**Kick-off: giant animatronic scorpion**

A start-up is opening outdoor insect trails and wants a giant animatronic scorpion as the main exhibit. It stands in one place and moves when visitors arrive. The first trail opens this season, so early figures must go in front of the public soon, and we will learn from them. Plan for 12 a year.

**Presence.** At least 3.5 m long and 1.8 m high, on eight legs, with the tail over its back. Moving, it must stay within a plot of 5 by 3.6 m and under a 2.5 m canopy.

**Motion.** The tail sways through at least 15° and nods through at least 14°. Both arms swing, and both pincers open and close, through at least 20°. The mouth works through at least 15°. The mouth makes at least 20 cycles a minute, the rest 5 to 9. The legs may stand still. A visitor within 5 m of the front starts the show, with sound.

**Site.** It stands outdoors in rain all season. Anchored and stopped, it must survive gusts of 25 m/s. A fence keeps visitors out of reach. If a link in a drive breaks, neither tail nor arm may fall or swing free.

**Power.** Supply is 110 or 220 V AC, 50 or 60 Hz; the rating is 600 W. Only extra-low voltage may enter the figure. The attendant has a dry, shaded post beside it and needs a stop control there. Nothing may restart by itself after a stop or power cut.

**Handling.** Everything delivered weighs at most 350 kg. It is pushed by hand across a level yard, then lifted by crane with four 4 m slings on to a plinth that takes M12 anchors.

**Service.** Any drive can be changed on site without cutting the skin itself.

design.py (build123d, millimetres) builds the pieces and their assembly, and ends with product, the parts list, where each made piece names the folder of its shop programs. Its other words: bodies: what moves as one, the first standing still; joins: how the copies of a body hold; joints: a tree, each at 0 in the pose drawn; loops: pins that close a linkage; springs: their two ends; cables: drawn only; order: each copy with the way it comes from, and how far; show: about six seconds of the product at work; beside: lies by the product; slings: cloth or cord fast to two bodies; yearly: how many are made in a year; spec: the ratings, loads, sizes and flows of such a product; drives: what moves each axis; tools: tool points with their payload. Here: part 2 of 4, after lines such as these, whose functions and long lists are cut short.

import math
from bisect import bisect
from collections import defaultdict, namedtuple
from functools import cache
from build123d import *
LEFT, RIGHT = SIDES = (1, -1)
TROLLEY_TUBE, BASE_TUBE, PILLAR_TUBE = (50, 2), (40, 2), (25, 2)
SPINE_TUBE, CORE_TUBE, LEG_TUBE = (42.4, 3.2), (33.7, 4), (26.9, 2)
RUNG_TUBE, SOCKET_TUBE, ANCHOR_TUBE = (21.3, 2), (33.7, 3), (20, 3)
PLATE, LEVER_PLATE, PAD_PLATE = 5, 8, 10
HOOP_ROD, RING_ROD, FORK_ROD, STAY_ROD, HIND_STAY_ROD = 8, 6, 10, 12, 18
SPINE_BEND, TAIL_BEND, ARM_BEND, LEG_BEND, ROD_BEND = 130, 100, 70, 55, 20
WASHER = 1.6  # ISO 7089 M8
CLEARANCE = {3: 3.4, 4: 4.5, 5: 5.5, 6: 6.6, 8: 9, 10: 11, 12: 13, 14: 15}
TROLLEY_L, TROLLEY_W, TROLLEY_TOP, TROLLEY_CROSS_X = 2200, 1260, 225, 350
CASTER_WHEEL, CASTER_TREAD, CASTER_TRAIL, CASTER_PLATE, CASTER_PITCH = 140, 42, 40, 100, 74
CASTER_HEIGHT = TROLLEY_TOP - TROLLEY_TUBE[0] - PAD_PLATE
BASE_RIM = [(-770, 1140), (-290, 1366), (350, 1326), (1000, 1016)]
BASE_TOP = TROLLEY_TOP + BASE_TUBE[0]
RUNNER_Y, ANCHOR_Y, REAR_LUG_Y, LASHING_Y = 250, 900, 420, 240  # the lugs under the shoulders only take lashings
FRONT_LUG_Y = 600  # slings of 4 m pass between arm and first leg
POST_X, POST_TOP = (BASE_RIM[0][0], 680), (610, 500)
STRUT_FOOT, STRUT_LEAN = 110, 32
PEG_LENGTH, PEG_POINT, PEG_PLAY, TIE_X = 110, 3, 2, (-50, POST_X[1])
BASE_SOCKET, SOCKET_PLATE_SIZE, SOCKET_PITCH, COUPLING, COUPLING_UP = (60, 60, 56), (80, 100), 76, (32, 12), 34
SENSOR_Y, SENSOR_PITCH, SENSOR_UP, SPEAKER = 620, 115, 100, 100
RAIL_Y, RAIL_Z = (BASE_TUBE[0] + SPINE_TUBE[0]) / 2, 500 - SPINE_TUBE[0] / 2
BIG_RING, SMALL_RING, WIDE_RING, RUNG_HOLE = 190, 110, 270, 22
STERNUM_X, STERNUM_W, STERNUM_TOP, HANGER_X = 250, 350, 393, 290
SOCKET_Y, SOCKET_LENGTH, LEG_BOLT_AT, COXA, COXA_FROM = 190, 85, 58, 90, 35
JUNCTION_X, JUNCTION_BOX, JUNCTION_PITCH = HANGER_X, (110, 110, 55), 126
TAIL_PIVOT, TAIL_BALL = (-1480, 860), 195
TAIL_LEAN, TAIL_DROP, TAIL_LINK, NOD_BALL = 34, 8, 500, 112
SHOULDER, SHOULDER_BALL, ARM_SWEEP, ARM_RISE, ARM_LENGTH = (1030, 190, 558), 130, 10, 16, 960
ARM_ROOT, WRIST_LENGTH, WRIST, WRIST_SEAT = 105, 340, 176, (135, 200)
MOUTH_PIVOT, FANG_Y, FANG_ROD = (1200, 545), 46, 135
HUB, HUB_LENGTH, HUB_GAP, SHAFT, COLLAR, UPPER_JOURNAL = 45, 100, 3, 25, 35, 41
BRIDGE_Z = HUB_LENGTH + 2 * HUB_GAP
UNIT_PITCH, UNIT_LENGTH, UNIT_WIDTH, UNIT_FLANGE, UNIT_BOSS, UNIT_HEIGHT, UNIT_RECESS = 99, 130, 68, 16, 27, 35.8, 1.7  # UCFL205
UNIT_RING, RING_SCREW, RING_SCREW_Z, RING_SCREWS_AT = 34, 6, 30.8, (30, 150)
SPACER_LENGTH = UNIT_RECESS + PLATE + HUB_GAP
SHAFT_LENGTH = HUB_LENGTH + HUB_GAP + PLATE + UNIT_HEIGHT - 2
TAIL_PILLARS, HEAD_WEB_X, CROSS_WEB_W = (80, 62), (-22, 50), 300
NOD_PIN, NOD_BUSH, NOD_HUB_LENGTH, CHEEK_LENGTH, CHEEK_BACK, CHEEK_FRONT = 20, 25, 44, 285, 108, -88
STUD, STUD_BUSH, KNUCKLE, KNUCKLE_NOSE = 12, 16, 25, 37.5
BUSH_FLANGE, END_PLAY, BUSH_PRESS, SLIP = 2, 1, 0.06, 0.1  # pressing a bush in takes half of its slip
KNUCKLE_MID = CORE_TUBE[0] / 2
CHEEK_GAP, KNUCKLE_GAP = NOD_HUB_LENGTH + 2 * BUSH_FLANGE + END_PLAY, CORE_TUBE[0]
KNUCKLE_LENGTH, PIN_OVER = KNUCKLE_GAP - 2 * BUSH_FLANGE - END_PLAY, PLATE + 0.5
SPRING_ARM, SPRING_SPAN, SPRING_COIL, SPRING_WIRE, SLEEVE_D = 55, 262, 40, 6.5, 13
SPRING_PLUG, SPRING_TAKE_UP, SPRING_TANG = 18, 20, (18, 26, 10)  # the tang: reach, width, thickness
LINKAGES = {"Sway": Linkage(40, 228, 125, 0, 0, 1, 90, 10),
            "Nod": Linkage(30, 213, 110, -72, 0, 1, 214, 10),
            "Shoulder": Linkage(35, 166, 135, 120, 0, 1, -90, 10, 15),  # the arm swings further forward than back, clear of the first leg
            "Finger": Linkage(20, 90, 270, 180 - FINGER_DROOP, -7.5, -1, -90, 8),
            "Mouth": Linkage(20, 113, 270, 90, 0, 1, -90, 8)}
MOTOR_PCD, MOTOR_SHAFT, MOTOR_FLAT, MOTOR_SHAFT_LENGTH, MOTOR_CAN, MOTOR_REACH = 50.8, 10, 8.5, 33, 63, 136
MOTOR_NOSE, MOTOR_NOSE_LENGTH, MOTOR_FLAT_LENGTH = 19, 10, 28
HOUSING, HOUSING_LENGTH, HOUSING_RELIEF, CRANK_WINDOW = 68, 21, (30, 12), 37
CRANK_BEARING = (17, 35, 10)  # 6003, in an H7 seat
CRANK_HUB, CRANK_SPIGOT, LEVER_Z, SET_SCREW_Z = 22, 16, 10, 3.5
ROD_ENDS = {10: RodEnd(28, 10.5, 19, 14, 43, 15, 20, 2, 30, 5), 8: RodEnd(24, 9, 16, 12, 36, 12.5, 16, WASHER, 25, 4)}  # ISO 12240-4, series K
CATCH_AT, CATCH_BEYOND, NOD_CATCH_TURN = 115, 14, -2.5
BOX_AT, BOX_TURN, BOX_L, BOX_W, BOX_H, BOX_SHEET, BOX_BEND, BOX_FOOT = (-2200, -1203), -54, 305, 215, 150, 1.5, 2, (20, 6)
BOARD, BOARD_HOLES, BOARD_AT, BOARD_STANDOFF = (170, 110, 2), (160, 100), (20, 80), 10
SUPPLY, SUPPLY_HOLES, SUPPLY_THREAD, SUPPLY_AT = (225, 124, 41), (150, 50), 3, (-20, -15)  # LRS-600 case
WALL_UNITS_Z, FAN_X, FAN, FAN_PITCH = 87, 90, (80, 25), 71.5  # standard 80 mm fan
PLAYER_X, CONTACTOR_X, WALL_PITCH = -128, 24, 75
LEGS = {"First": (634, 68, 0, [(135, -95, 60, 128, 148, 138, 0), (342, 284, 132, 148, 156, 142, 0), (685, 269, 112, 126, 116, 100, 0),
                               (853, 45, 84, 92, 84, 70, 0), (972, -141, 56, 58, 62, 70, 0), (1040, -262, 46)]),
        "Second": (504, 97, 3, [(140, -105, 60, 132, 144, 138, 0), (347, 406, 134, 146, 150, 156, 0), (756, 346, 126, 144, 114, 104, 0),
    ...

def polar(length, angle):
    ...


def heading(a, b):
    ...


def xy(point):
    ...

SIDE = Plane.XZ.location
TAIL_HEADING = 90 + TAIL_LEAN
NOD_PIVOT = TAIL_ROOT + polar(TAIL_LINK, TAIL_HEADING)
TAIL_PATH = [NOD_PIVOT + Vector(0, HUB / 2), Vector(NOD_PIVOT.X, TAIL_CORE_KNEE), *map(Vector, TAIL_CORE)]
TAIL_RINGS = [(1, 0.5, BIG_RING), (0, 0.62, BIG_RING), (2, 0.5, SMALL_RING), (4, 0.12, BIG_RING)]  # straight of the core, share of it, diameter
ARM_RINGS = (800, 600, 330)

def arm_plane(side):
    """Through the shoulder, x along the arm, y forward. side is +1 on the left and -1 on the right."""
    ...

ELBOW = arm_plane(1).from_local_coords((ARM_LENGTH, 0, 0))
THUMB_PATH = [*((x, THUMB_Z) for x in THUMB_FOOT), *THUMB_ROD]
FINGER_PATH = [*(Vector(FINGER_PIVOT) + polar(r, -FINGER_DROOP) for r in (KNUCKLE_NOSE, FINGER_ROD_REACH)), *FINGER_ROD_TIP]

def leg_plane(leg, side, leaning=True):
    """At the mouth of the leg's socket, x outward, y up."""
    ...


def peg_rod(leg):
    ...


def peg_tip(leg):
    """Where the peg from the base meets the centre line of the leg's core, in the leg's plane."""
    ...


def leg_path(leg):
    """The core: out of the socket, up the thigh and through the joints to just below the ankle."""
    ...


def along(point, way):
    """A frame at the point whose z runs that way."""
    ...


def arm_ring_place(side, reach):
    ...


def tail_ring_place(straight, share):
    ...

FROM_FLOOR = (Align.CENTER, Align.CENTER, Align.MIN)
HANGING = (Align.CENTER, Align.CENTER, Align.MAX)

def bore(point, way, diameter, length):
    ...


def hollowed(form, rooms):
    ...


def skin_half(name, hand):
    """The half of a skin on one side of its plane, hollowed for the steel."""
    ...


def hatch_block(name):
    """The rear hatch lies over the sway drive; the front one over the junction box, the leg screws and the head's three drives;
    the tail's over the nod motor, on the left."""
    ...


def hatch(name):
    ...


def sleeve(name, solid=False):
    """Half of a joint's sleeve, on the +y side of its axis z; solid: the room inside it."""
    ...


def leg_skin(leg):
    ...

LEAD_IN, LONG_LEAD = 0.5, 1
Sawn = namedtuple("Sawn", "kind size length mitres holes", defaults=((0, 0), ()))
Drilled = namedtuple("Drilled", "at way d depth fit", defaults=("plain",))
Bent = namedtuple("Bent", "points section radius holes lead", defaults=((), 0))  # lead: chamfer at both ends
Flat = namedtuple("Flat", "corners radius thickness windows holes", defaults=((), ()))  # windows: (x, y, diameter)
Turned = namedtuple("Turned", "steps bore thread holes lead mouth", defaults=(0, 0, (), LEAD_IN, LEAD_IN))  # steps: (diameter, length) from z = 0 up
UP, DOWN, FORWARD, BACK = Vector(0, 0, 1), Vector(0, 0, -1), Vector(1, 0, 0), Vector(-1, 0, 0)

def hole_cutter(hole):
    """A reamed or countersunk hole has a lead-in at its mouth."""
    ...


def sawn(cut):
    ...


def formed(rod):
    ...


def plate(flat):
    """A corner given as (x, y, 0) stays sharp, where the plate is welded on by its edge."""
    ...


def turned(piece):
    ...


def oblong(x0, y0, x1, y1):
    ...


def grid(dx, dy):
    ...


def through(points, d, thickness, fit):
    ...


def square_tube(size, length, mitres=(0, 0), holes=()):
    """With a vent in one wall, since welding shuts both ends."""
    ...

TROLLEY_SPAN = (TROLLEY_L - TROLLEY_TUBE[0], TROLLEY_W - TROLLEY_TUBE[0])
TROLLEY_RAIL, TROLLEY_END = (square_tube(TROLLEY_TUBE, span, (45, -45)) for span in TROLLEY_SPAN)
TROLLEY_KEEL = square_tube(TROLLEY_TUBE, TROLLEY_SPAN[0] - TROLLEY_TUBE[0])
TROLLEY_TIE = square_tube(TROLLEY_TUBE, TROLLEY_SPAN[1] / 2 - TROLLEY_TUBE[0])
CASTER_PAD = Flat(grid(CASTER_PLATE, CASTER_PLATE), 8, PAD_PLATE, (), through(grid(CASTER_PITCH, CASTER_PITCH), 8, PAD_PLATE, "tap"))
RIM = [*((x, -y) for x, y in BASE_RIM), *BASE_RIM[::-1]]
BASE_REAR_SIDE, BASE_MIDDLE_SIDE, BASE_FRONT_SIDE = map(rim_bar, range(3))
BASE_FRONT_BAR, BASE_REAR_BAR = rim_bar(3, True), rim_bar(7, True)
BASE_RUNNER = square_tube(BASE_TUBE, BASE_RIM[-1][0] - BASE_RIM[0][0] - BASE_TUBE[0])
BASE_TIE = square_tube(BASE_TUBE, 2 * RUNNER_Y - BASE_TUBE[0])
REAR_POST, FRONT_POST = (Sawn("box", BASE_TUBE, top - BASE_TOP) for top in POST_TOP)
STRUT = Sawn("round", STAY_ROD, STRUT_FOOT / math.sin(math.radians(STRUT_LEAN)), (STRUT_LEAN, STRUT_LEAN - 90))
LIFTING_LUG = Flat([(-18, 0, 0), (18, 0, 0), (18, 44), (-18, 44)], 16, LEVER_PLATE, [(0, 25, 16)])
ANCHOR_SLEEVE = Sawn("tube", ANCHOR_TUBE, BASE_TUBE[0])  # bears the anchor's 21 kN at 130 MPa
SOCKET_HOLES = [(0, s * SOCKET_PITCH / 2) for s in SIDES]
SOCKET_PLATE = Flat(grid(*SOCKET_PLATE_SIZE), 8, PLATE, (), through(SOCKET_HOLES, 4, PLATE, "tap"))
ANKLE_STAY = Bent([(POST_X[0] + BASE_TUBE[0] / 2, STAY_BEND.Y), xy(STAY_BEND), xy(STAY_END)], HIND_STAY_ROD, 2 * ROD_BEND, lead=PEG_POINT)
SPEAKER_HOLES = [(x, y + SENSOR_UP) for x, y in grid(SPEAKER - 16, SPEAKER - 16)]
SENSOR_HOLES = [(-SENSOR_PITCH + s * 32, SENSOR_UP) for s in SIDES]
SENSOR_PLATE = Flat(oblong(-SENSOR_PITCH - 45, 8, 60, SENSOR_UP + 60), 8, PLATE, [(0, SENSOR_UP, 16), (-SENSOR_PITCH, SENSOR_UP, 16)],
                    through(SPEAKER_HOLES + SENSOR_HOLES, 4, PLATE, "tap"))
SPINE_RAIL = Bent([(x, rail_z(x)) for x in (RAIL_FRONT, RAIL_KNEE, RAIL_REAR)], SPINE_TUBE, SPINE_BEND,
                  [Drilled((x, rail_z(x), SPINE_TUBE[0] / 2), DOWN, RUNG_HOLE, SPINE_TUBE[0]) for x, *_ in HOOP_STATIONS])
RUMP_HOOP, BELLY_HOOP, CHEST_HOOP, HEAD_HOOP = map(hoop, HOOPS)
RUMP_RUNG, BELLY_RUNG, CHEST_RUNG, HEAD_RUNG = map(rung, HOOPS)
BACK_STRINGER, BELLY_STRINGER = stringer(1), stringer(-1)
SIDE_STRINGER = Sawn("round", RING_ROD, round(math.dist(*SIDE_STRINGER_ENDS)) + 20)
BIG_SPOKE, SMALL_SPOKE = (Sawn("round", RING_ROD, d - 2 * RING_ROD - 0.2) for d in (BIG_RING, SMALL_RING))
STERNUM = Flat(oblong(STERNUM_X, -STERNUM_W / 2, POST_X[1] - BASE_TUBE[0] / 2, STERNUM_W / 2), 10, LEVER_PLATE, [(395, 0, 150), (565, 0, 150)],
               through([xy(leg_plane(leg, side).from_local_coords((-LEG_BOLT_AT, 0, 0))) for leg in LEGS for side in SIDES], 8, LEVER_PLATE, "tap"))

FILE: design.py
STERNUM_HANGER = Sawn("box", BASE_TUBE, POST_TOP[1] - STERNUM_TOP)
LEG_SOCKET = Sawn("tube", SOCKET_TUBE, SOCKET_LENGTH, holes=[Drilled((SOCKET_LENGTH - LEG_BOLT_AT, SOCKET_TUBE[0] / 2, 0), (0, -1, 0), 8.5, SOCKET_TUBE[0]),
                                                             Drilled((SOCKET_LENGTH, 0, 0), BACK, SOCKET_TUBE[0] - 2 * SOCKET_TUBE[1], 2, "sink")])
JUNCTION_HOLES = [(0, s * JUNCTION_PITCH / 2) for s in SIDES]
JUNCTION_PLATE = Flat(grid(JUNCTION_BOX[0], JUNCTION_PITCH + 24), 8, PLATE, (), through(JUNCTION_HOLES, 4, PLATE, "tap"))


def leg_core(leg):
    """Where the leg leans, its cross hole has play enough for either way, so that one core serves both sides. The ankle rests on its peg."""
    return Bent(leg_path(leg), LEG_TUBE, LEG_BEND, [Drilled((-LEG_BOLT_AT, LEG_TUBE[0] / 2, 0), (0, -1, 0), 10 if LEGS[leg][2] else 8.5, LEG_TUBE[0]),
                                                    Drilled(peg_tip(leg) - Vector(36, PEG_PLAY / 2), FORWARD, peg_rod(leg) + PEG_PLAY, 36)], LONG_LEAD)


FIRST_LEG_CORE, SECOND_LEG_CORE, THIRD_LEG_CORE, HIND_LEG_CORE = map(leg_core, LEGS)


def spoke_hole(frame):
    """Across a core, along the frame's x."""
    across = Plane(frame).x_dir
    return Drilled(frame.position + across * (CORE_TUBE[0] / 2), -across, RING_ROD + 0.2, CORE_TUBE[0])


def arm_core(side):
    """Level out of the hub, up along the arm, and forward through the wrist; about the shoulder."""
    way = arm_plane(side).x_dir
    knee, elbow = way * (ARM_ROOT / math.cos(math.radians(ARM_RISE))), way * ARM_LENGTH
    return Bent([polar(HUB / 2, side * (90 - ARM_SWEEP)) + UP * knee.Z, knee, elbow, elbow + FORWARD * WRIST_LENGTH], CORE_TUBE, ARM_BEND,
                [spoke_hole(Pos(-arm_plane(side).origin) * arm_ring_place(side, s)) for s in ARM_RINGS])


LEFT_ARM_CORE, RIGHT_ARM_CORE = map(arm_core, SIDES)
LOWER_TAIL_CORE = Sawn("tube", SPINE_TUBE, TAIL_LINK - CHEEK_LENGTH - LEVER_PLATE, (TAIL_LEAN - 90, 0), [Drilled((120, 0, SPINE_TUBE[0] / 2), DOWN, 4, 5)])
UPPER_TAIL_CORE = Bent(TAIL_PATH, CORE_TUBE, TAIL_BEND, [spoke_hole(tail_ring_place(k, share)) for k, share, _ in TAIL_RINGS])
THUMB_CORE, FINGER_CORE = Bent(THUMB_PATH, LEG_TUBE, LEG_BEND), Bent(FINGER_PATH, RUNG_TUBE, LEG_BEND)
FANG_FORK = Bent([(FANG_ROD, FANG_Y), *((KNUCKLE_NOSE + FORK_ROD / 2, s * FANG_Y) for s in SIDES), (FANG_ROD, -FANG_Y)], FORK_ROD, 15)
BUTT_GAP = 1


def ring_sweep(diameter):
    """A full turn, less the gap of the butt weld."""
    return 360 - math.degrees(2 * BUTT_GAP / (diameter - RING_ROD))


def ring(diameter):
    with BuildPart() as part:
        with BuildSketch(Plane.XZ):
            with Locations(((diameter - RING_ROD) / 2, 0)):
                Circle(RING_ROD / 2)
        revolve(revolution_arc=ring_sweep(diameter))
    return part.part


# ---------------------------------------------------------------- Pivots and drives
def stroke(link):
    """Both ends of the lever's stroke, in degrees from where it is drawn: there crank and rod lie in line."""
    centre = linkage_points(link)[0].rotate(Axis.Z, -link.lever_at)
    cosines = [(centre.length ** 2 + link.lever ** 2 - (link.rod + s * link.crank) ** 2) / (2 * centre.length * link.lever) for s in SIDES]
    return sorted(round(heading((0, 0), xy(centre)) - link.hand * math.degrees(math.acos(c)), 2) for c in cosines)


def linkage_points(link):
    """Crank centre, crank pin and lever pin about the pivot. Unless the rod is short, the crank lies in line with both ends of the lever's stroke."""
    middle = link.lever_at - link.off_mid
    centre = polar(math.sqrt(link.lever ** 2 - link.crank ** 2), middle) + polar(link.rod + link.short, middle + 90 * link.hand)
    tip = polar(link.lever, link.lever_at)
    far = (tip - centre).length
    opening = math.degrees(math.acos((far ** 2 + link.crank ** 2 - link.rod ** 2) / (2 * far * link.crank)))
    return centre, centre + polar(link.crank, heading(xy(centre), xy(tip)) - link.hand * opening), tip


def motor_windows(link, pivot=(0, 0)):
    centre = linkage_points(link)[0] + Vector(pivot)
    return [(*xy(centre), CRANK_WINDOW), *((*xy(centre + polar(MOTOR_PCD / 2, link.motor_at + a)), CLEARANCE[6]) for a in (0, 120, 240))]


def shoulder_linkage(side):
    link = LINKAGES["Shoulder"]
    return link if side == RIGHT else link._replace(lever_at=-link.lever_at, hand=-link.hand)


def lever(link, face, skew, width):
    """Along x from the pivot; its root is welded to a face of the hub that lies at that distance and angle."""
    root = [((face - y * math.sin(math.radians(skew))) / math.cos(math.radians(skew)), y, 0) for y in (polar(face, skew).Y + s * width / 2 for s in SIDES)]
    half = ROD_ENDS[link.eye].eye / 2
    return Flat([*root, (link.lever + half, -half), (link.lever + half, half)], half - 2, LEVER_PLATE, (), through([(link.lever, 0)], link.eye, LEVER_PLATE, "tap"))


def crank_arm(link):
    half = CRANK_SPIGOT / 2 + 6
    return Flat(oblong(-half, -half, link.crank + half, half), half - 2, LEVER_PLATE, [(0, 0, CRANK_SPIGOT + 0.2)], through([(link.crank, 0)], link.eye, LEVER_PLATE, "tap"))


def down_tail(a, b):
    """A point a down the lower tail from the nod pin, and b toward its back."""
    return xy(polar(-a, TAIL_HEADING) + polar(b, TAIL_HEADING + 90))


def both_sides(corners):
    return [*((x, -y) for x, y in corners), *corners[::-1]]


SWAY_LEVER = lever(LINKAGES["Sway"], HUB / 2, 0, 34)
NOD_LEVER = lever(LINKAGES["Nod"], HUB / 2, -90 - LINKAGES["Nod"].lever_at, 34)
SHOULDER_LEVER = lever(LINKAGES["Shoulder"], HUB / 2, 90 + ARM_SWEEP - LINKAGES["Shoulder"].lever_at, 34)
FINGER_LEVER, MOUTH_LEVER = (lever(LINKAGES[name], KNUCKLE / 2, 0, 20) for name in ("Finger", "Mouth"))
SWAY_CRANK, NOD_CRANK, SHOULDER_CRANK, SMALL_CRANK = (crank_arm(LINKAGES[name]) for name in ("Sway", "Nod", "Shoulder", "Finger"))
TAIL_DECK_Z, HEAD_DECK_Z = TAIL_PIVOT[1] - BRIDGE_Z / 2, SHOULDER[2] - BRIDGE_Z / 2
TAIL_UNIT_WINDOWS = [(0, 0, 38), *((0, s * UNIT_PITCH / 2, CLEARANCE[14]) for s in SIDES)]
HEAD_UNIT_WINDOWS = [(y, side * SHOULDER[1], d) for _, y, d in TAIL_UNIT_WINDOWS for side in SIDES]
TAIL_DECK = Flat([(-34, -80), (125, -80), (270, 70), (270, 170), (170, 170), (-34, 80)], 12, PLATE, TAIL_UNIT_WINDOWS + motor_windows(LINKAGES["Sway"]))
TAIL_BRIDGE = Flat(oblong(-34, -80, 100, 80), 12, PLATE, TAIL_UNIT_WINDOWS)
HEAD_DECK = Flat(both_sides([(-260, 166), (-66, 166), (-66, 224), (66, 224)]), 15, PLATE,
                 [*HEAD_UNIT_WINDOWS, *((-135, s * 85, 50) for s in SIDES), *(w for side in SIDES for w in motor_windows(shoulder_linkage(side), (0, side * SHOULDER[1])))])
HEAD_BRIDGE = Flat(oblong(-66, -224, 66, 224), 15, PLATE, HEAD_UNIT_WINDOWS)
PILLAR = square_tube(PILLAR_TUBE, BRIDGE_Z)
TAIL_POST, TAIL_CROSSHEAD = Sawn("box", BASE_TUBE, 75), Sawn("rect", (BASE_TUBE[0], 20), 2 * TAIL_PILLARS[1] + PILLAR_TUBE[0])
HEAD_WEB, CROSS_WEB = (Flat(oblong(a, 0, b, BRIDGE_Z), 4, PLATE) for a, b in (HEAD_WEB_X, (-CROSS_WEB_W / 2, CROSS_WEB_W / 2)))
CATCH_TAB = Flat([(-10, 0, 0), (10, 0, 0), (10, 17), (-10, 17)], 3, LEVER_PLATE)
CHEEK_HEAD = [(28, 24), (-20, 28), (-SPRING_ARM - 14, 14), (-SPRING_ARM - 14, -14), down_tail(120, 100), (*down_tail(CHEEK_LENGTH, CHEEK_BACK), 0)]
CHEEK_WINDOW, CHEEK_BORE = (-SPRING_ARM, 0, 8.5), through([(0, 0)], NOD_PIN, PLATE, "ream")
MOTOR_CHEEK = Flat([*CHEEK_HEAD, (*down_tail(CHEEK_LENGTH, CHEEK_FRONT), 0), down_tail(190, CHEEK_FRONT), down_tail(60, -32)], 10, PLATE, [CHEEK_WINDOW, *motor_windows(LINKAGES["Nod"])],
                   through([(0, 0)], 12.2, PLATE, "plain"))
PLAIN_CHEEK = Flat([*CHEEK_HEAD, (*down_tail(CHEEK_LENGTH, -10), 0), down_tail(170, -10), down_tail(60, -32)], 10, PLATE,
                   [CHEEK_WINDOW, (*xy(linkage_points(LINKAGES["Nod"])[2]), 20)], CHEEK_BORE)  # the lever's screw goes in through the window
FOOT_W, FOOT_REACH = CHEEK_GAP / 2 + 11, WIDE_RING / 2 - 1
CLEVIS_FOOT = Flat(both_sides([(-FOOT_REACH, 12), (CHEEK_FRONT - 6, FOOT_W), (CHEEK_BACK + 6, FOOT_W), (FOOT_REACH, 12)]), 4, LEVER_PLATE)
SPRING_LUG = Flat(both_sides([(-SPRING_ARM - 17, 17), (-10, 29), (29, 29)]), 12, LEVER_PLATE, [(-0.25, 0, CORE_TUBE[0] + 0.5), (-SPRING_ARM, 0, CLEARANCE[10])])
PALM_PLATE = Flat([(-260, 152), (-35, 145), (-23, -23), (23, -23), (30, 330), (-60, 330), (-260, 205)], 15, PLATE, [(0, 0, 8.2), (-95, 240, 70), *motor_windows(LINKAGES["Finger"])])
STUD_BORE = through([(0, 0)], STUD, PLATE, "ream")
PALM_CHEEK = Flat([*PALM_PLATE.corners[:4], (28, 215), PALM_PLATE.corners[-1]], 15, PLATE, (), STUD_BORE)
MOUTH_SEAT = HEAD_DECK_Z + BRIDGE_Z + PLATE - MOUTH_PIVOT[1]
MOUTH_PLATE = Flat([(-312, MOUTH_SEAT), (-90, MOUTH_SEAT), (-20, -22), (22, -22), (22, 25), (-90, 135), (-225, 152), (-312, 152)], 12, PLATE,
                   [(0, 0, 8.2), *motor_windows(LINKAGES["Mouth"])])
MOUTH_CHEEK = Flat([(-160, MOUTH_SEAT), *MOUTH_PLATE.corners[1:5], (-62, 94), (-160, 94)], 8, PLATE, (), STUD_BORE)
PIVOT_HUB = Sawn("rect", (HUB, HUB), HUB_LENGTH, holes=[Drilled((HUB_LENGTH, 0, 0), BACK, SHAFT, HUB_LENGTH, "ream")])
NOD_HUB = Sawn("rect", (HUB, HUB), NOD_HUB_LENGTH, holes=[Drilled((NOD_HUB_LENGTH, 0, 0), BACK, NOD_BUSH, NOD_HUB_LENGTH, "ream")])
KNUCKLE_OFFSET = (KNUCKLE_NOSE - KNUCKLE / 2) / 2
KNUCKLE_BLOCK = Sawn("rect", (KNUCKLE_NOSE + KNUCKLE / 2, KNUCKLE), KNUCKLE_LENGTH, holes=[Drilled((KNUCKLE_LENGTH, -KNUCKLE_OFFSET, 0), BACK, STUD_BUSH, KNUCKLE_LENGTH, "ream")])
PIN_HEAD = 6
PIVOT_SHAFT = Turned([(SHAFT - 0.02, UPPER_JOURNAL), (COLLAR, PIN_HEAD), (SHAFT - 0.02, SHAFT_LENGTH)], lead=LONG_LEAD,
                     holes=[Drilled((0, 0, UPPER_JOURNAL + PIN_HEAD + SHAFT_LENGTH), DOWN, 10, 30, "tap")])
PIVOT_SPACER = Turned([(COLLAR, SPACER_LENGTH)], SHAFT)
END_WASHER = Turned([(32, PLATE)], CLEARANCE[10])
SPRING_SLEEVE = Turned([(SLEEVE_D, CHEEK_GAP)], CLEARANCE[8])
NOD_AXLE = Turned([(28, PIN_HEAD), (NOD_PIN - SLIP, CHEEK_GAP + PIN_OVER), (12, 22)], thread=12)
KNUCKLE_STUD = Turned([(22, PIN_HEAD), (STUD - SLIP, KNUCKLE_GAP + PIN_OVER), (8, 17)], thread=8)
BIG_BUSH = Turned([(32, BUSH_FLANGE), (NOD_BUSH + BUSH_PRESS, 16)], NOD_PIN)
SMALL_BUSH = Turned([(22, BUSH_FLANGE), (STUD_BUSH + BUSH_PRESS, 10)], STUD)
BOSS_FLAT = MOTOR_FLAT - MOTOR_SHAFT / 2
CRANK_BOSS = Turned([(CRANK_SPIGOT, LEVER_PLATE), (CRANK_HUB, LEVER_Z + PLATE), (CRANK_BEARING[0] + 0.01, CRANK_BEARING[2])], 2 * BOSS_FLAT,
                    holes=[Drilled((-CRANK_HUB / 2, 0, LEVER_Z + LEVER_PLATE - SET_SCREW_Z), FORWARD, 5, 8.5, "tap")], mouth=MOTOR_SHAFT / 2 - BOSS_FLAT + LEAD_IN)
HOUSING_HOLES = through([xy(polar(MOTOR_PCD / 2, a)) for a in (0, 120, 240)], CLEARANCE[6], HOUSING_LENGTH, "plain")


def make_crank_boss():
    """Its broached D bore takes the torque on 22 mm of the shaft's flat: 150 MPa at 14 N m, 360 at 34. The set screw only takes up the play."""
    blank = turned(CRANK_BOSS)
    with BuildPart() as part:
        add(blank)
        with BuildSketch():
            Circle(MOTOR_SHAFT / 2)
            split(bisect_by=Plane.YZ.offset(-BOSS_FLAT))
        extrude(amount=sum(length for _, length in CRANK_BOSS.steps), mode=Mode.SUBTRACT)
    return part.part


def make_bearing_housing():
    """Centred on the motor's nose by an H7 bore, it carries the crank's overhang; the bearing slides in with the crank and floats."""
    cutters = [hole_cutter(hole) for hole in HOUSING_HOLES]
    with BuildPart() as part:
        Cylinder(HOUSING / 2, HOUSING_LENGTH, align=FROM_FLOOR)
        with Locations((0, 0, HOUSING_LENGTH)):
            for d, depth in (CRANK_BEARING[1:], HOUSING_RELIEF):
                CounterBoreHole(MOTOR_NOSE / 2, d / 2, depth)
        ends = part.edges().filter_by(GeomType.CIRCLE).group_by(Axis.Z)
        chamfer([*ends[-1], ends[0].sort_by(SortBy.RADIUS)[0]], LEAD_IN)
        for cutter in cutters:
            add(cutter, mode=Mode.SUBTRACT)
    return part.part


# ---------------------------------------------------------------- Control box
BOX_INSIDE = (BOX_W - 2 * BOX_SHEET, BOX_H - BOX_SHEET)
SUPPLY_SCREWS = [(SUPPLY_AT[0] + x, SUPPLY_AT[1] + y) for x, y in grid(*SUPPLY_HOLES)]
BOARD_SCREWS = [(x, y) for x in (-BOARD_HOLES[0] / 2, BOARD_HOLES[0] / 2) for y in (-BOARD_HOLES[1] / 2, BOARD_HOLES[1] / 2)]
EARTH_STUD, VENT, STANDOFF_HOLE = (-115, 70), 6, 4.2
GRILLE = [xy(Vector(FAN_X, WALL_UNITS_Z) + polar(radius, 360 * k / count)) for radius, count in ((18, 12), (26, 18), (34, 24)) for k in range(count)]
FAN_HOLES, UNIT_HOLES = grid(FAN_PITCH, FAN_PITCH), [(0, s * WALL_PITCH / 2) for s in SIDES]
WALL_UNITS = {"Fan": (FAN_X, FAN_HOLES), "Contactor": (CONTACTOR_X, UNIT_HOLES), "Sound player": (PLAYER_X, UNIT_HOLES)}
WALL_SCREWS = [(x + dx, WALL_UNITS_Z + dz) for x, holes in WALL_UNITS.values() for dx, dz in holes]
AIR_SLOTS = [((12 * k, 32), (5, 36)) for k in range(-7, 8)]
STOP_AT, START_AT, GLANDS_AT, INLET_AT, INLET = (35, 105), (-20, 115), [(70, 45), (-45, 70), (15, 50)], (0, 85), (48, 28)
INLET_SCREWS = [Vector(0, s * 20) for s in SIDES]
RECEIVER, RECEIVER_AT = (60, 32, 18), (-30, 68)
PANEL_X, CLEAR_SHEET, TAB = BOX_L / 2 - 3, 3, 16
TAB_Y = (BOX_INSIDE[0] - TAB) / 2
LID_SCREWS, PANEL_SCREWS = grid(BOX_L - 40, 2 * TAB_Y), oblong(-TAB_Y, 16, TAB_Y, 120)
BOX_TAB = Flat(grid(TAB, TAB), 2, PLATE, (), through([(0, 0)], 4, PLATE, "tap"))


def make_box_case():
    """Floor and long sides in one fold; a clear lid and a clear end let the inside show."""
    with BuildPart() as part:
        with BuildSketch(Plane.YZ):
            with Locations((0, BOX_H)):
                RectangleRounded(BOX_W, 2 * BOX_H, BOX_BEND + BOX_SHEET)
                RectangleRounded(BOX_INSIDE[0], 2 * BOX_INSIDE[1], BOX_BEND, mode=Mode.SUBTRACT)
            Rectangle(BOX_W, BOX_H, align=(Align.CENTER, Align.MIN), mode=Mode.INTERSECT)
        extrude(amount=BOX_L / 2, both=True)
        with BuildSketch():
            with Locations(*SUPPLY_SCREWS, EARTH_STUD):
                Circle(CLEARANCE[4] / 2)
        extrude(amount=BOX_SHEET, mode=Mode.SUBTRACT)
        with BuildSketch(Plane.XZ):
            with Locations(*GRILLE):
                Circle(VENT / 2)
            with Locations(*WALL_SCREWS):
                Circle(CLEARANCE[4] / 2)
        extrude(amount=BOX_W, mode=Mode.SUBTRACT)
        with BuildSketch(Plane.XZ):
            with Locations(BOARD_AT), Locations(*BOARD_SCREWS):
                Circle(STANDOFF_HOLE / 2)  # for M3 clinch standoffs
        extrude(amount=-BOX_W, mode=Mode.SUBTRACT)
    return part.part


def box_end(thickness, circles, slots=()):
    with BuildPart() as part:
        with BuildSketch() as sketch:
            Rectangle(*BOX_INSIDE, align=(Align.CENTER, Align.MIN))
            fillet(sketch.vertices().group_by(Axis.Y)[0], BOX_BEND)
            for at, d in circles:
                with Locations(at):
                    Circle(d / 2, mode=Mode.SUBTRACT)
            for at, size in slots:
                with Locations(at):
                    RectangleRounded(*size, 1, mode=Mode.SUBTRACT)
        extrude(amount=thickness)
    return part.part


def make_box_outlet_panel():
    return box_end(CLEAR_SHEET, [(STOP_AT, 22.3), (START_AT, 22.3), *zip(GLANDS_AT, (16.3, 25.3, 16.3)), *((at, CLEARANCE[5]) for at in PANEL_SCREWS)])  # 22 mm buttons, M16 and M25 glands


def make_box_lid():
    """Keeps fingers off the mains. The box is not rainproof: on site it stands dry and shaded at the attendant's post."""
    return plate(Flat(grid(BOX_L, BOX_W), 3, CLEAR_SHEET, [(*at, CLEARANCE[5]) for at in LID_SCREWS]))


def make_box_inlet_panel():
    return box_end(BOX_SHEET, [(Vector(INLET_AT) + at, CLEARANCE[3]) for at in INLET_SCREWS], [(INLET_AT, INLET), *AIR_SLOTS])  # IEC 60320 C14 flanged module


def make_sequencer_board():
    with BuildPart() as part:
        with BuildSketch():
            Rectangle(*BOARD[:2])
            with Locations(*BOARD_SCREWS):
                Circle(3.2 / 2, mode=Mode.SUBTRACT)
        extrude(amount=BOARD[2])
    return part.part


# ---------------------------------------------------------------- Bought parts
HEXAGONS = {3: (5.5, 2, 2.4), 4: (7, 2.8, 3.2), 8: (13, 5.3, 6.8), 10: (16, 6.4, 8.4), 12: (18, 7.5, 10.8), 14: (21, 8.8, 12.8)}  # across flats, head, nut


def stack(z, *steps, hole=0):
    """Round steps (diameter, length) and hexagons (across flats, length, 6), from z up."""
    with BuildPart() as part:
        for d, length, *sides in steps:
            with BuildSketch(Plane.XY.offset(z)):
                RegularPolygon(d / 2, sides[0], major_radius=False) if sides else Circle(d / 2)
                if hole:
                    Circle(hole / 2, mode=Mode.SUBTRACT)
            extrude(amount=length)
            z += length
    return part.part


def socket_screw(d, length, head, height, key, edge):
    blank = stack(-length, (d, length), *[(head, height)] * bool(height))
    with BuildPart() as part:
        add(blank)
        chamfer(part.edges().group_by(Axis.Z)[-1], edge)
        with BuildSketch(Plane.XY.offset(height)):
            RegularPolygon(key / 2, 6, major_radius=False)
        extrude(amount=-0.55 * (height or d), mode=Mode.SUBTRACT)
    return part.part


def make_cap_screw(d, length):
    head, key = {8: (13, 6), 10: (16, 8)}[d]
    return socket_screw(d, length, head, d, key, d / 10)


def make_pan_screw(d, length):
    head, height = {3: (5.6, 2.4), 4: (8, 3.1)}[d]
    return socket_screw(d, length, head, height, d / 2, 0.3 * d)


def make_bolt(d, length):
    return stack(-length, (d, length), (*HEXAGONS[d][:2], 6))


def make_nut(d, height=None, collar=0):
    flats, _, usual = HEXAGONS[d]
    return stack(0, (flats, height or usual, 6), *[(0.9 * flats, collar)] * bool(collar), hole=d)


def make_flange_bearing():
    with BuildPart() as part:
        with BuildSketch() as sketch:
            Polygon(*both_sides([(-UNIT_LENGTH / 2, 11), (-14, UNIT_WIDTH / 2), (14, UNIT_WIDTH / 2), (UNIT_LENGTH / 2, 11)]), align=None)
            fillet(sketch.vertices(), 14)
            with GridLocations(UNIT_PITCH, 0, 2, 1):
                Circle(8, mode=Mode.SUBTRACT)
        extrude(amount=UNIT_FLANGE)
        Cylinder(UNIT_WIDTH / 2 - 1, UNIT_BOSS, align=FROM_FLOOR)
        Hole(18)
        with Locations((0, 0, UNIT_FLANGE)):
            Cylinder(22.02, 15.04, mode=Mode.SUBTRACT)
    return part.part


RING_THREADS = [[polar(d / 2, a) + UP * RING_SCREW_Z for d in (UNIT_RING, SHAFT)] for a in RING_SCREWS_AT]


def make_flange_bearing_ring():
    blank = stack(UNIT_RECESS, (UNIT_RING, UNIT_FLANGE - 7.5 - UNIT_RECESS), (44, 15), (UNIT_RING, UNIT_HEIGHT - UNIT_FLANGE - 7.5), hole=SHAFT)
    return hollowed(blank, [bore(UP * RING_SCREW_Z, polar(1, a), RING_SCREW, UNIT_RING) for a in RING_SCREWS_AT])


MOTOR_DEPTH = 35
MOTOR_LEAD = Vector(MOTOR_CAN / 2, -MOTOR_REACH, -MOTOR_DEPTH)


def make_gearmotor():
    """Its three bosses end at z = 0; the can points to -y."""
    with BuildPart() as part:
        with Locations((0, 0, -20)):
            Cylinder(31.5, 28, align=HANGING)
            Cone(28, 10, 12, align=FROM_FLOOR)
            Cylinder(MOTOR_NOSE / 2 - 0.01, 20 + MOTOR_NOSE_LENGTH, align=FROM_FLOOR)
            with PolarLocations(MOTOR_PCD / 2, 3):
                Cylinder(5.5, 20, align=FROM_FLOOR)
        with Locations((MOTOR_CAN / 2 - 3, -2, -MOTOR_DEPTH)):
            Box(26, 50, 22)
        with BuildSketch(Plane((MOTOR_CAN / 2, 0, -MOTOR_DEPTH))):
            Polygon((0, -23), (0, -MOTOR_REACH), (7, -MOTOR_REACH), (12, -128), (26, -128), (MOTOR_CAN / 2, -117), (MOTOR_CAN / 2, -39), (14, -33), (14, -23), align=None)
        revolve(axis=Axis(MOTOR_LEAD, (0, 1, 0)))
        with PolarLocations(MOTOR_PCD / 2, 3):
            Cylinder(3, 14, align=HANGING, mode=Mode.SUBTRACT)
        with Locations((0, 0, -MOTOR_DEPTH)):
            Cylinder(MOTOR_SHAFT / 2 + 0.02, 50, align=FROM_FLOOR, mode=Mode.SUBTRACT)
            Cylinder(16.1, 10.1, mode=Mode.SUBTRACT)
    return part.part


def make_gearmotor_shaft():
    """With the hub of its worm wheel; the flat faces -x."""
    blank = stack(-MOTOR_DEPTH - 5, (32, 10), (MOTOR_SHAFT - 0.02, MOTOR_DEPTH - 5 + MOTOR_SHAFT_LENGTH))
    with BuildPart() as part:
        add(blank)
        with Locations((-BOSS_FLAT, 0, MOTOR_SHAFT_LENGTH)):
            Box(5, MOTOR_SHAFT, MOTOR_FLAT_LENGTH, align=(Align.MAX, Align.CENTER, Align.MAX), mode=Mode.SUBTRACT)
    return part.part


def make_rod_end(d):
    end = ROD_ENDS[d]
    with BuildPart() as part:
        Cylinder(end.eye / 2, end.width)
        Box(end.eye / 2 + 4, d, end.width - 2, align=(Align.MIN, Align.CENTER, Align.CENTER))
        add(bore((end.reach, 0), BACK, end.shank, end.reach - end.eye / 2 - 1))
        add(bore((end.reach, 0), BACK, d, end.depth), mode=Mode.SUBTRACT)
        Hole(end.ball / 2 + 0.02)  # the ball's seat
    return part.part


def make_rod_end_ball(d):
    end = ROD_ENDS[d]
    lip = (end.ball + 1.5, (end.ball_width - end.width) / 2 - 0.1)
    return stack(-end.ball_width / 2, lip, (end.ball, end.width + 0.2), lip, hole=d)


ROD_THREAD = 30


def rod_inset(link):
    """From a pin's centre to the end of the rod."""
    end = ROD_ENDS[link.eye]
    return end.reach - end.depth + 4


def push_rod(link):
    return stack(0, (link.eye, link.rod - 2 * rod_inset(link)))


def make_balance_spring():
    """It has no bent eyes: a plug is screwed into each end, one with a tang, one tapped."""
    reach, width, thickness = SPRING_TANG
    with BuildPart() as part:
        for top, inside, length in ((SPRING_SPAN, SPRING_COIL - 2 * SPRING_WIRE, SPRING_SPAN - reach), (SPRING_SPAN, 10, SPRING_PLUG), (reach + SPRING_PLUG, 0, SPRING_PLUG)):
            with BuildSketch(Plane.XZ.offset(-top)):
                Circle(SPRING_COIL / 2)
                if inside:
                    Circle(inside / 2, mode=Mode.SUBTRACT)
            extrude(amount=length)
        with BuildSketch():
            Circle(width / 2)
            Rectangle(width, reach, align=(Align.CENTER, Align.MIN))
            with Locations((0, SLIP)):
                Circle(SLEEVE_D / 2 + SLIP, mode=Mode.SUBTRACT)
        extrude(amount=thickness / 2, both=True)
    return part.part


WHEEL_AT = Pos(CASTER_TRAIL, 0, CASTER_WHEEL / 2) * Rot(X=90)


def make_caster():
    """Top plate, swivel race, fork, axle and brake pedal, standing on z = 0."""
    with BuildPart() as part:
        with BuildSketch(Plane.XZ) as sketch:
            Polygon((-30, CASTER_HEIGHT - 18), (CASTER_TRAIL - 12, 56), (CASTER_TRAIL + 16, 56), (32, CASTER_HEIGHT - 18), align=None)
            fillet(sketch.vertices().group_by(Axis.Y)[0], 10)
        extrude(amount=CASTER_TREAD / 2 + 4.5, both=True)
        Box(200, CASTER_TREAD + 1, CASTER_HEIGHT - 22, align=FROM_FLOOR, mode=Mode.SUBTRACT)
        with Locations((0, 0, CASTER_HEIGHT)):
            Cylinder(32, 18, align=HANGING)
        with BuildSketch(Plane.XY.offset(CASTER_HEIGHT)):
            RectangleRounded(CASTER_PLATE - 4, CASTER_PLATE - 4, 8)
            with GridLocations(CASTER_PITCH, CASTER_PITCH, 2, 2):
                Circle(CLEARANCE[8] / 2, mode=Mode.SUBTRACT)
        extrude(amount=-5)
        with Locations(WHEEL_AT):
            Cylinder(6, CASTER_TREAD + 22)
        with Locations((0, 0, CASTER_HEIGHT - 20)):
            Box(125, 24, 3, align=(Align.MIN, Align.CENTER, Align.CENTER))  # the pedal, over the wheel
    return part.part


def make_caster_wheel():
    with BuildPart() as part:
        Cylinder(CASTER_WHEEL / 2, CASTER_TREAD)
        fillet(part.edges().filter_by(GeomType.CIRCLE), 5)
        for side in SIDES:
            with BuildSketch(Plane.XY.offset(side * 5)):
                Circle(CASTER_WHEEL / 2 - 16)
                Circle(18, mode=Mode.SUBTRACT)
            extrude(amount=side * CASTER_TREAD, mode=Mode.SUBTRACT)
        with PolarLocations(36, 5):
            Hole(11)
        Hole(6.05)
    return part.part


def flanged_box(size, flange, holes):
    with BuildPart() as part:
        with BuildSketch():
            RectangleRounded(*flange, 5)
            with Locations(*holes):
                Circle(CLEARANCE[4] / 2, mode=Mode.SUBTRACT)
        extrude(amount=3)
        with BuildSketch():
            RectangleRounded(*size[:2], size[3])
        extrude(amount=size[2])
    return part.part


def make_junction_box():
    return flanged_box((*JUNCTION_BOX, 8), (40, JUNCTION_PITCH + 16), JUNCTION_HOLES)


COUPLING_AT = along((-BASE_SOCKET[0] / 2, 0, COUPLING_UP), BACK)


def make_base_socket():
    case = flanged_box((*BASE_SOCKET, 6), (30, SOCKET_PITCH + 16), SOCKET_HOLES)
    with BuildPart() as part:
        add(case)
        with Locations(COUPLING_AT):
            Cylinder(COUPLING[0] / 2, COUPLING[1], align=FROM_FLOOR)
    return part.part


def make_cable_plug():
    return hollowed(stack(0, (40, 20), (32, 30), (24, 15)), [stack(0, COUPLING)])


def wall_unit(size):
    return flanged_box((*size, 3), (size[0], WALL_PITCH + 11), UNIT_HOLES)


def make_fan():
    side, depth = FAN
    case = flanged_box((side, side, depth, side / 2 - 1), (side, side), FAN_HOLES)
    with BuildPart() as part:
        add(case)
        Hole(side / 2 - 2)
        Cylinder(14, depth, align=FROM_FLOOR)
        with Locations((0, 0, depth / 2)), PolarLocations(26, 7):
            Box(26, 1.5, depth - 8)
    return part.part


def make_speaker():
    case = flanged_box((SPEAKER - 4, SPEAKER - 4, 45, 44), (SPEAKER, SPEAKER), [(x, y - SENSOR_UP) for x, y in SPEAKER_HOLES])
    return hollowed(case, [Solid.make_cone(12, 42, 16, Plane.XY.offset(30))])


def make_infrared_sensor():
    case = flanged_box((50, 70, 32, 8), (78, 24), [(x + SENSOR_PITCH, 0) for x, _ in SENSOR_HOLES])
    with BuildPart() as part:
        add(case)
        with Locations((0, 0, 28)):
            Sphere(18)
    return part.part


def make_power_supply():
    with BuildPart() as part:
        Box(*SUPPLY, align=FROM_FLOOR)
        with Locations((-SUPPLY[0] / 2, 0, SUPPLY[2])):
            Box(36, SUPPLY[1] - 6, 24, mode=Mode.SUBTRACT)
        with GridLocations(*SUPPLY_HOLES, 2, 2):
            Cylinder(2, SUPPLY_THREAD, align=FROM_FLOOR, mode=Mode.SUBTRACT)
    return part.part


def make_mains_inlet():
    with BuildPart() as part:
        with BuildSketch():
            RectangleRounded(INLET[0] - 0.6, INLET[1] - 0.6, 1)
        extrude(amount=-28)
        with BuildSketch():
            RectangleRounded(INLET[0] + 6, INLET[1] + 22, 8)
            with Locations(*INLET_SCREWS):
                Circle(CLEARANCE[3] / 2, mode=Mode.SUBTRACT)
        extrude(amount=3)
        with Locations((15, 0, 3)):
            Box(12, 19, 4, align=FROM_FLOOR)
        with Locations((-8, 0, 3)):
            Box(24, 17, 15, align=HANGING, mode=Mode.SUBTRACT)
    return part.part


def make_radio_receiver():
    with BuildPart() as part:
        Box(*RECEIVER, align=FROM_FLOOR)
        fillet(part.edges().filter_by(Axis.Z), 3)
    return part.part


def make_stop_button():
    blank = stack(-40, (20, 26), (22, 14), (30, 10), (20, 6), (40, 14))
    with BuildPart() as part:
        add(blank)
        fillet(part.edges().group_by(Axis.Z)[-1], 8)
    return part.part

# ---------------------------------------------------------------- The other made pieces
def make_trolley_keel():
    return sawn(TROLLEY_KEEL)


def make_trolley_end():
    return sawn(TROLLEY_END)


def make_trolley_rail():
    return sawn(TROLLEY_RAIL)


def make_trolley_tie():
    return sawn(TROLLEY_TIE)


def make_caster_pad():
    return plate(CASTER_PAD)


def make_base_rear_bar():
    return sawn(BASE_REAR_BAR)


def make_base_front_bar():
    return sawn(BASE_FRONT_BAR)


def make_base_rear_side():
    return sawn(BASE_REAR_SIDE)


def make_base_middle_side():
    return sawn(BASE_MIDDLE_SIDE)


def make_base_front_side():
    return sawn(BASE_FRONT_SIDE)


def make_base_runner():
    return sawn(BASE_RUNNER)


def make_base_tie():
    return sawn(BASE_TIE)


def make_rear_post():
    return sawn(REAR_POST)


def make_front_post():
    return sawn(FRONT_POST)


def make_strut():
    return sawn(STRUT)


def make_ankle_peg():
    with BuildPart() as part:
        with BuildSketch(Plane.YZ):
            Circle(STAY_ROD / 2)
        extrude(amount=PEG_LENGTH)
        chamfer(part.edges().filter_by(GeomType.CIRCLE), PEG_POINT)
    return part.part


def make_anchor_sleeve():
    return sawn(ANCHOR_SLEEVE)


def make_socket_plate():
    return plate(SOCKET_PLATE)


def make_rump_rung():
    return sawn(RUMP_RUNG)


def make_belly_rung():
    return sawn(BELLY_RUNG)


def make_chest_rung():
    return sawn(CHEST_RUNG)


def make_head_rung():
    return sawn(HEAD_RUNG)


def make_side_stringer():
    return sawn(SIDE_STRINGER)


def make_sternum_hanger():
    return sawn(STERNUM_HANGER)


def make_leg_socket():
    return sawn(LEG_SOCKET)


def make_tail_post():
    return sawn(TAIL_POST)


def make_tail_crosshead():
    return sawn(TAIL_CROSSHEAD)


def make_pillar():
    return sawn(PILLAR)


def make_pivot_hub():
    return sawn(PIVOT_HUB)


def make_nod_hub():
    return sawn(NOD_HUB)


def make_knuckle_block():
    return sawn(KNUCKLE_BLOCK)


def make_lower_tail_core():
    return sawn(LOWER_TAIL_CORE)


def make_big_spoke():
    return sawn(BIG_SPOKE)


def make_small_spoke():
    return sawn(SMALL_SPOKE)


def make_lifting_lug():
    return plate(LIFTING_LUG)


def make_sensor_plate():
    return plate(SENSOR_PLATE)


def make_sternum():
    return plate(STERNUM)


def make_junction_plate():
    return plate(JUNCTION_PLATE)


def make_tail_deck():
    return plate(TAIL_DECK)


def make_tail_bridge():
    return plate(TAIL_BRIDGE)


def make_head_deck():
    return plate(HEAD_DECK)


def make_head_bridge():
    return plate(HEAD_BRIDGE)


def make_head_web():
    return plate(HEAD_WEB)


def make_cross_web():
    return plate(CROSS_WEB)


def make_catch_tab():
    return plate(CATCH_TAB)


def make_mouth_plate():
    return plate(MOUTH_PLATE)


def make_mouth_cheek():
    return plate(MOUTH_CHEEK)


def make_palm_plate():
    return plate(PALM_PLATE)


def make_palm_cheek():
    return plate(PALM_CHEEK)


def make_box_tab():
    return plate(BOX_TAB)


def make_motor_cheek():
    return plate(MOTOR_CHEEK)


def make_plain_cheek():
    return plate(PLAIN_CHEEK)


def make_clevis_foot():
    return plate(CLEVIS_FOOT)


def make_spring_lug():
    return plate(SPRING_LUG)


def make_sway_lever():
    return plate(SWAY_LEVER)


def make_nod_lever():
    return plate(NOD_LEVER)


def make_shoulder_lever():
    return plate(SHOULDER_LEVER)


def make_finger_lever():
    return plate(FINGER_LEVER)


def make_mouth_lever():
    return plate(MOUTH_LEVER)


def make_sway_crank():
    return plate(SWAY_CRANK)


def make_nod_crank():
    return plate(NOD_CRANK)


def make_shoulder_crank():
    return plate(SHOULDER_CRANK)


def make_small_crank():
    return plate(SMALL_CRANK)


def make_ankle_stay():
    return formed(ANKLE_STAY)


def make_spine_rail():
    return formed(SPINE_RAIL)


def make_rump_hoop():
    return formed(RUMP_HOOP)


def make_belly_hoop():
    return formed(BELLY_HOOP)


def make_chest_hoop():
    return formed(CHEST_HOOP)


def make_head_hoop():
    return formed(HEAD_HOOP)


def make_back_stringer():
    return formed(BACK_STRINGER)


def make_belly_stringer():
    return formed(BELLY_STRINGER)


def make_left_arm_core():
    return formed(LEFT_ARM_CORE)


def make_right_arm_core():
    return formed(RIGHT_ARM_CORE)


def make_upper_tail_core():
    return formed(UPPER_TAIL_CORE)


def make_thumb_core():
    return formed(THUMB_CORE)


def make_finger_core():
    return formed(FINGER_CORE)


def make_fang_fork():
    return formed(FANG_FORK)


def make_first_leg_core():
    return formed(FIRST_LEG_CORE)


def make_second_leg_core():
    return formed(SECOND_LEG_CORE)


def make_third_leg_core():
    return formed(THIRD_LEG_CORE)


def make_hind_leg_core():
    return formed(HIND_LEG_CORE)


def make_pivot_shaft():
    return turned(PIVOT_SHAFT)


def make_pivot_spacer():
    return turned(PIVOT_SPACER)


def make_end_washer():
    return turned(END_WASHER)


def make_nod_axle():
    return turned(NOD_AXLE)


def make_knuckle_stud():
    return turned(KNUCKLE_STUD)


def make_spring_sleeve():
    return turned(SPRING_SLEEVE)


def make_big_bush():
    return turned(BIG_BUSH)


def make_small_bush():
    return turned(SMALL_BUSH)


def make_big_ring():
    return ring(BIG_RING)


def make_small_ring():
    return ring(SMALL_RING)


def make_wide_ring():
    return ring(WIDE_RING)


def make_sway_rod():
    return push_rod(LINKAGES["Sway"])


def make_nod_rod():
    return push_rod(LINKAGES["Nod"])


def make_shoulder_rod():
    return push_rod(LINKAGES["Shoulder"])


def make_long_rod():
    return push_rod(LINKAGES["Finger"])


def make_flank_left():
    return skin_half("flank", LEFT)


def make_flank_right():
    return skin_half("flank", RIGHT)


def make_tail_root_left():
    return hollowed(skin_half("tail root", LEFT), [hatch_block("tail")])


def make_tail_root_right():
    return skin_half("tail root", RIGHT)


def make_tail_left():
    return skin_half("tail", LEFT)


def make_tail_right():
    return skin_half("tail", RIGHT)


def make_sting_left():
    return skin_half("sting", LEFT)


def make_sting_right():
    return skin_half("sting", RIGHT)


def make_arm_left():
    return skin_half("arm", LEFT)


def make_arm_right():
    return skin_half("arm", RIGHT)


def make_palm_left():
    return skin_half("palm", LEFT)


def make_palm_right():
    return skin_half("palm", RIGHT)


def make_finger_left():
    return skin_half("finger", LEFT)


def make_finger_right():
    return skin_half("finger", RIGHT)


def make_first_leg():
    return leg_skin("First")


def make_second_leg():
    return leg_skin("Second")


def make_third_leg():
    return leg_skin("Third")


def make_hind_leg():
    return leg_skin("Hind")


def make_rear_hatch():
    return hatch("rear")


def make_front_hatch():
    return hatch("front")


def make_tail_hatch():
    return hatch("tail")


def make_sway_sleeve():
    return sleeve("sway")


def make_nod_sleeve():
    return sleeve("nod")


def make_shoulder_sleeve():
    return sleeve("shoulder")


def make_finger_sleeve_left():
    return skin_half("web", LEFT)


def make_finger_sleeve_right():
    return skin_half("web", RIGHT)


# ---------------------------------------------------------------- Where each copy goes, in the order of assembly
PLACES, BODIES = defaultdict(list), defaultdict(list, frame=[])
JOINS, JOINTS, LOOPS, DRIVES, SPRINGS, SLINGS, ORDER, MOTORS = [], [], [], [], [], [], [], {}
STANDING = Plane((0, 0, 0), UP, (0, 1, 0)).location  # a sawn piece on end, its y along x
OVER, TRAVEL = Rot(X=180), 80


def point_in(frame, *point):
    return (frame * Pos(Vector(*point))).position


def way_in(frame, *way):
    return point_in(frame, *way) - frame.position


def place(piece, at, body="frame", **joins):
    """Adds a copy, with its joins to others (weld=[...], glue=[...]), and gives its name."""
    PLACES[piece].append(at)
    name = f"{piece}-{len(PLACES[piece])}"
    BODIES[body].append(name)
    JOINS.extend([name, other, kind] for kind, others in joins.items() for other in others)
    return name


def put(steps, names, way=None, travel=TRAVEL):
    """way: where the copies come from, or a list of moves from their place outward."""
    coming = {} if not steps or way is None else {"path": way} if isinstance(way, list) else {"from": Vector(way).normalized(), "travel": travel}
    steps.append({"put": list(names), **coming})


def fit(steps, piece, at, way=None, body="frame", travel=TRAVEL, **joins):
    """Places a copy, and puts it on from that way as the next step."""
    name = place(piece, at, body, **joins)
    put(steps, [name], way, travel)
    return name


def put_group(steps, name, group, way, travel=TRAVEL):
    steps.append({"group": name, "steps": group})
    put(steps, ["@" + name], way, travel)


def hinge(name, on, moves, frame, stroke=None):
    JOINTS.append({"name": name, "type": "hinge", "on": on, "moves": moves, "at": frame.position, "axis": way_in(frame, UP), **({"range": stroke} if stroke else {})})


def build_trolley(steps):
    level, (x, y) = Pos(Z=TROLLEY_TOP - TROLLEY_TUBE[0] / 2), (span / 2 for span in TROLLEY_SPAN)
    keel = fit(steps, "Trolley keel", level * Pos(-TROLLEY_KEEL.length / 2))
    ends = [fit(steps, "Trolley end", level * Rot(Z=a) * Pos(x, -y) * Rot(Z=90), UP, weld=[keel]) for a in (0, 180)]
    rails = [fit(steps, "Trolley rail", level * Rot(Z=a) * Pos(-x, -y), UP, weld=ends) for a in (0, 180)]
    ties = [fit(steps, "Trolley tie", level * Rot(Z=a) * Pos(s * TROLLEY_CROSS_X, -TROLLEY_TUBE[0] / 2) * Rot(Z=-90), UP, weld=[keel, rail])
            for a, rail in zip((0, 180), rails) for s in SIDES]
    corners = grid(TROLLEY_L - CASTER_PLATE, TROLLEY_W - CASTER_PLATE)
    for cx, cy in corners:
        fit(steps, "Caster pad", Pos(cx, cy, CASTER_HEIGHT), DOWN, weld=[ends[cx < 0], rails[cy > 0]])
    for k, (cx, cy) in enumerate(corners, 1):
        at = Pos(cx, cy) * Rot(Z=180 * (cx < 0))
        put(steps, [place("Caster", at), place("Caster wheel", at * WHEEL_AT, f"wheel {k}")], DOWN)
        for hole in grid(CASTER_PITCH, CASTER_PITCH):
            for piece, under in (("Washer M8", 0), ("Caster bolt", WASHER)):
                fit(steps, piece, at * Pos(*hole, CASTER_HEIGHT - 5 - under) * OVER, [DOWN * 25, way_in(at, 0, 3 * hole[1])])
        hinge(f"caster {k}", "frame", f"wheel {k}", at * WHEEL_AT)
    return rails, ties


SENSOR_FRAME = Plane.YZ.location * Pos(SENSOR_Y, TROLLEY_TOP, BASE_RIM[-1][0] + BASE_TUBE[0] / 2)
SOCKET_FRAME = Pos(POST_X[0] + (BASE_TUBE[0] + SOCKET_PLATE_SIZE[0]) / 2, (BASE_TUBE[0] + SOCKET_PLATE_SIZE[1]) / 2 - RUNNER_Y, BASE_TOP - 2 * PLATE)
PLUG_FRAME = SOCKET_FRAME * Pos(Z=PLATE) * COUPLING_AT


def build_base(steps, trolley_rails, trolley_ties):
    level, half = Pos(Z=BASE_TOP - BASE_TUBE[0] / 2), BASE_TUBE[0] / 2
    edges = [Pos(a) * Rot(Z=heading(a, b)) for a, b in zip(RIM, RIM[1:] + RIM[:1])]
    rear = fit(steps, "Base rear bar", level * edges[7], rests=trolley_rails)
    runners = [fit(steps, "Base runner", level * flip * Pos(POST_X[0] + half, -RUNNER_Y), UP, weld=[rear], rests=ties)
               for flip, ties in ((Pos(), trolley_ties[:2]), (OVER, trolley_ties[2:]))]
    front = fit(steps, "Base front bar", level * edges[3], UP, weld=runners, rests=trolley_rails)
    ties = [fit(steps, "Base tie", level * Pos(x, half - RUNNER_Y) * Rot(Z=90), UP, weld=runners) for x in TIE_X]
    peg_bars = {}
    for side, flip in ((RIGHT, Pos()), (LEFT, OVER)):
        first = fit(steps, "Base rear side", level * flip * edges[0], UP, weld=[rear])
        middle = fit(steps, "Base middle side", level * flip * edges[1], UP, weld=[first])
        last = fit(steps, "Base front side", level * flip * edges[2], UP, weld=[middle, front])
        peg_bars[side] = dict(zip(LEGS, (last, last, middle, rear)))
    for bar, (x, _), lugs in zip((rear, front), BASE_RIM[::3], ([REAR_LUG_Y], [LASHING_Y, FRONT_LUG_Y])):
        put(steps, [place("Lifting lug", Pos(x, s * y, BASE_TOP) * Plane.YZ.location * Pos(Z=-LEVER_PLATE / 2), weld=[bar]) for y in lugs for s in SIDES], UP)
        put(steps, [place("Anchor sleeve", Pos(x, s * ANCHOR_Y, TROLLEY_TOP) * STANDING, weld=[bar]) for s in SIDES], UP)
    fit(steps, "Socket plate", SOCKET_FRAME, UP, weld=[rear, runners[0]])
    fit(steps, "Sensor plate", SENSOR_FRAME, FORWARD, weld=[front])
    posts = []
    for piece, x, bar in zip(("Rear post", "Front post"), POST_X, (rear, ties[1])):
        posts.append(fit(steps, piece, Pos(x, 0, BASE_TOP) * STANDING, UP, weld=[bar]))
        put(steps, [place("Strut", Pos(x, 0, BASE_TOP) * Rot(Z=90 * s) * SIDE * Pos(half + STRUT_FOOT) * Rot(Z=90 + STRUT_LEAN), weld=[bar, posts[-1]]) for s in SIDES], UP)
    return posts, peg_bars


def fit_pegs(steps, peg_bars):
    """Welded last: each is tacked in the ankle of its own bare leg core, which is bolted in its socket for that and numbered."""
    for side, bars in peg_bars.items():
        for leg, bar in bars.items():
            if leg == "Hind":
                fit(steps, "Ankle stay", Pos(Z=BASE_TOP + HIND_STAY_ROD / 2) * (OVER if side == RIGHT else Pos()), UP, weld=[bar])
            else:
                fit(steps, "Ankle peg", leg_plane(leg, side).location * Pos(peg_tip(leg) + BACK * PEG_LENGTH), UP, weld=[bar])


SWAY_FRAME, HEAD_FRAME = Pos(TAIL_PIVOT[0], 0, TAIL_DECK_Z), Pos(SHOULDER[0], 0, HEAD_DECK_Z)
NOD_FRAME, MOUTH_FRAME = SIDE * Pos(*xy(NOD_PIVOT), -CHEEK_GAP / 2), SIDE * Pos(*MOUTH_PIVOT, -KNUCKLE_MID)
JUNCTION_FRAME = Pos(JUNCTION_X, 0, RAIL_Z + SPINE_TUBE[0] / 2)


def shoulder_frame(side):
    return HEAD_FRAME * Pos(Y=side * SHOULDER[1])


def claw_frame(side):
    return Pos(Y=side * ELBOW.Y) * SIDE


def catch_tabs(pivot, link, deck, body="frame"):
    """They meet the lever's edge 3 degrees past its stroke, and hold the limb if a rod or the spring lets go."""
    return [place("Catch tab", pivot * Rot(Z=link.lever_at + end + s * CATCH_BEYOND) * Pos(CATCH_AT) * SIDE * Pos(Z=-LEVER_PLATE / 2), body, weld=[deck])
            for s, end in zip(SIDES, stroke(link)[::-1])]


def build_bracket(steps, name, frame, carriers, uprights, levers):
    """Deck, catch tabs just beyond each lever's stroke, uprights and bridge."""
    deck = fit(steps, name + " deck", frame * Pos(Z=-PLATE), UP, weld=carriers)
    put(steps, [tab for pivot, link in levers for tab in catch_tabs(pivot, link, deck)], UP)
    standing = [fit(steps, piece, frame * at, UP, weld=[deck]) for piece, at in uprights]
    return fit(steps, name + " bridge", frame * Pos(Z=BRIDGE_Z), UP, weld=standing)
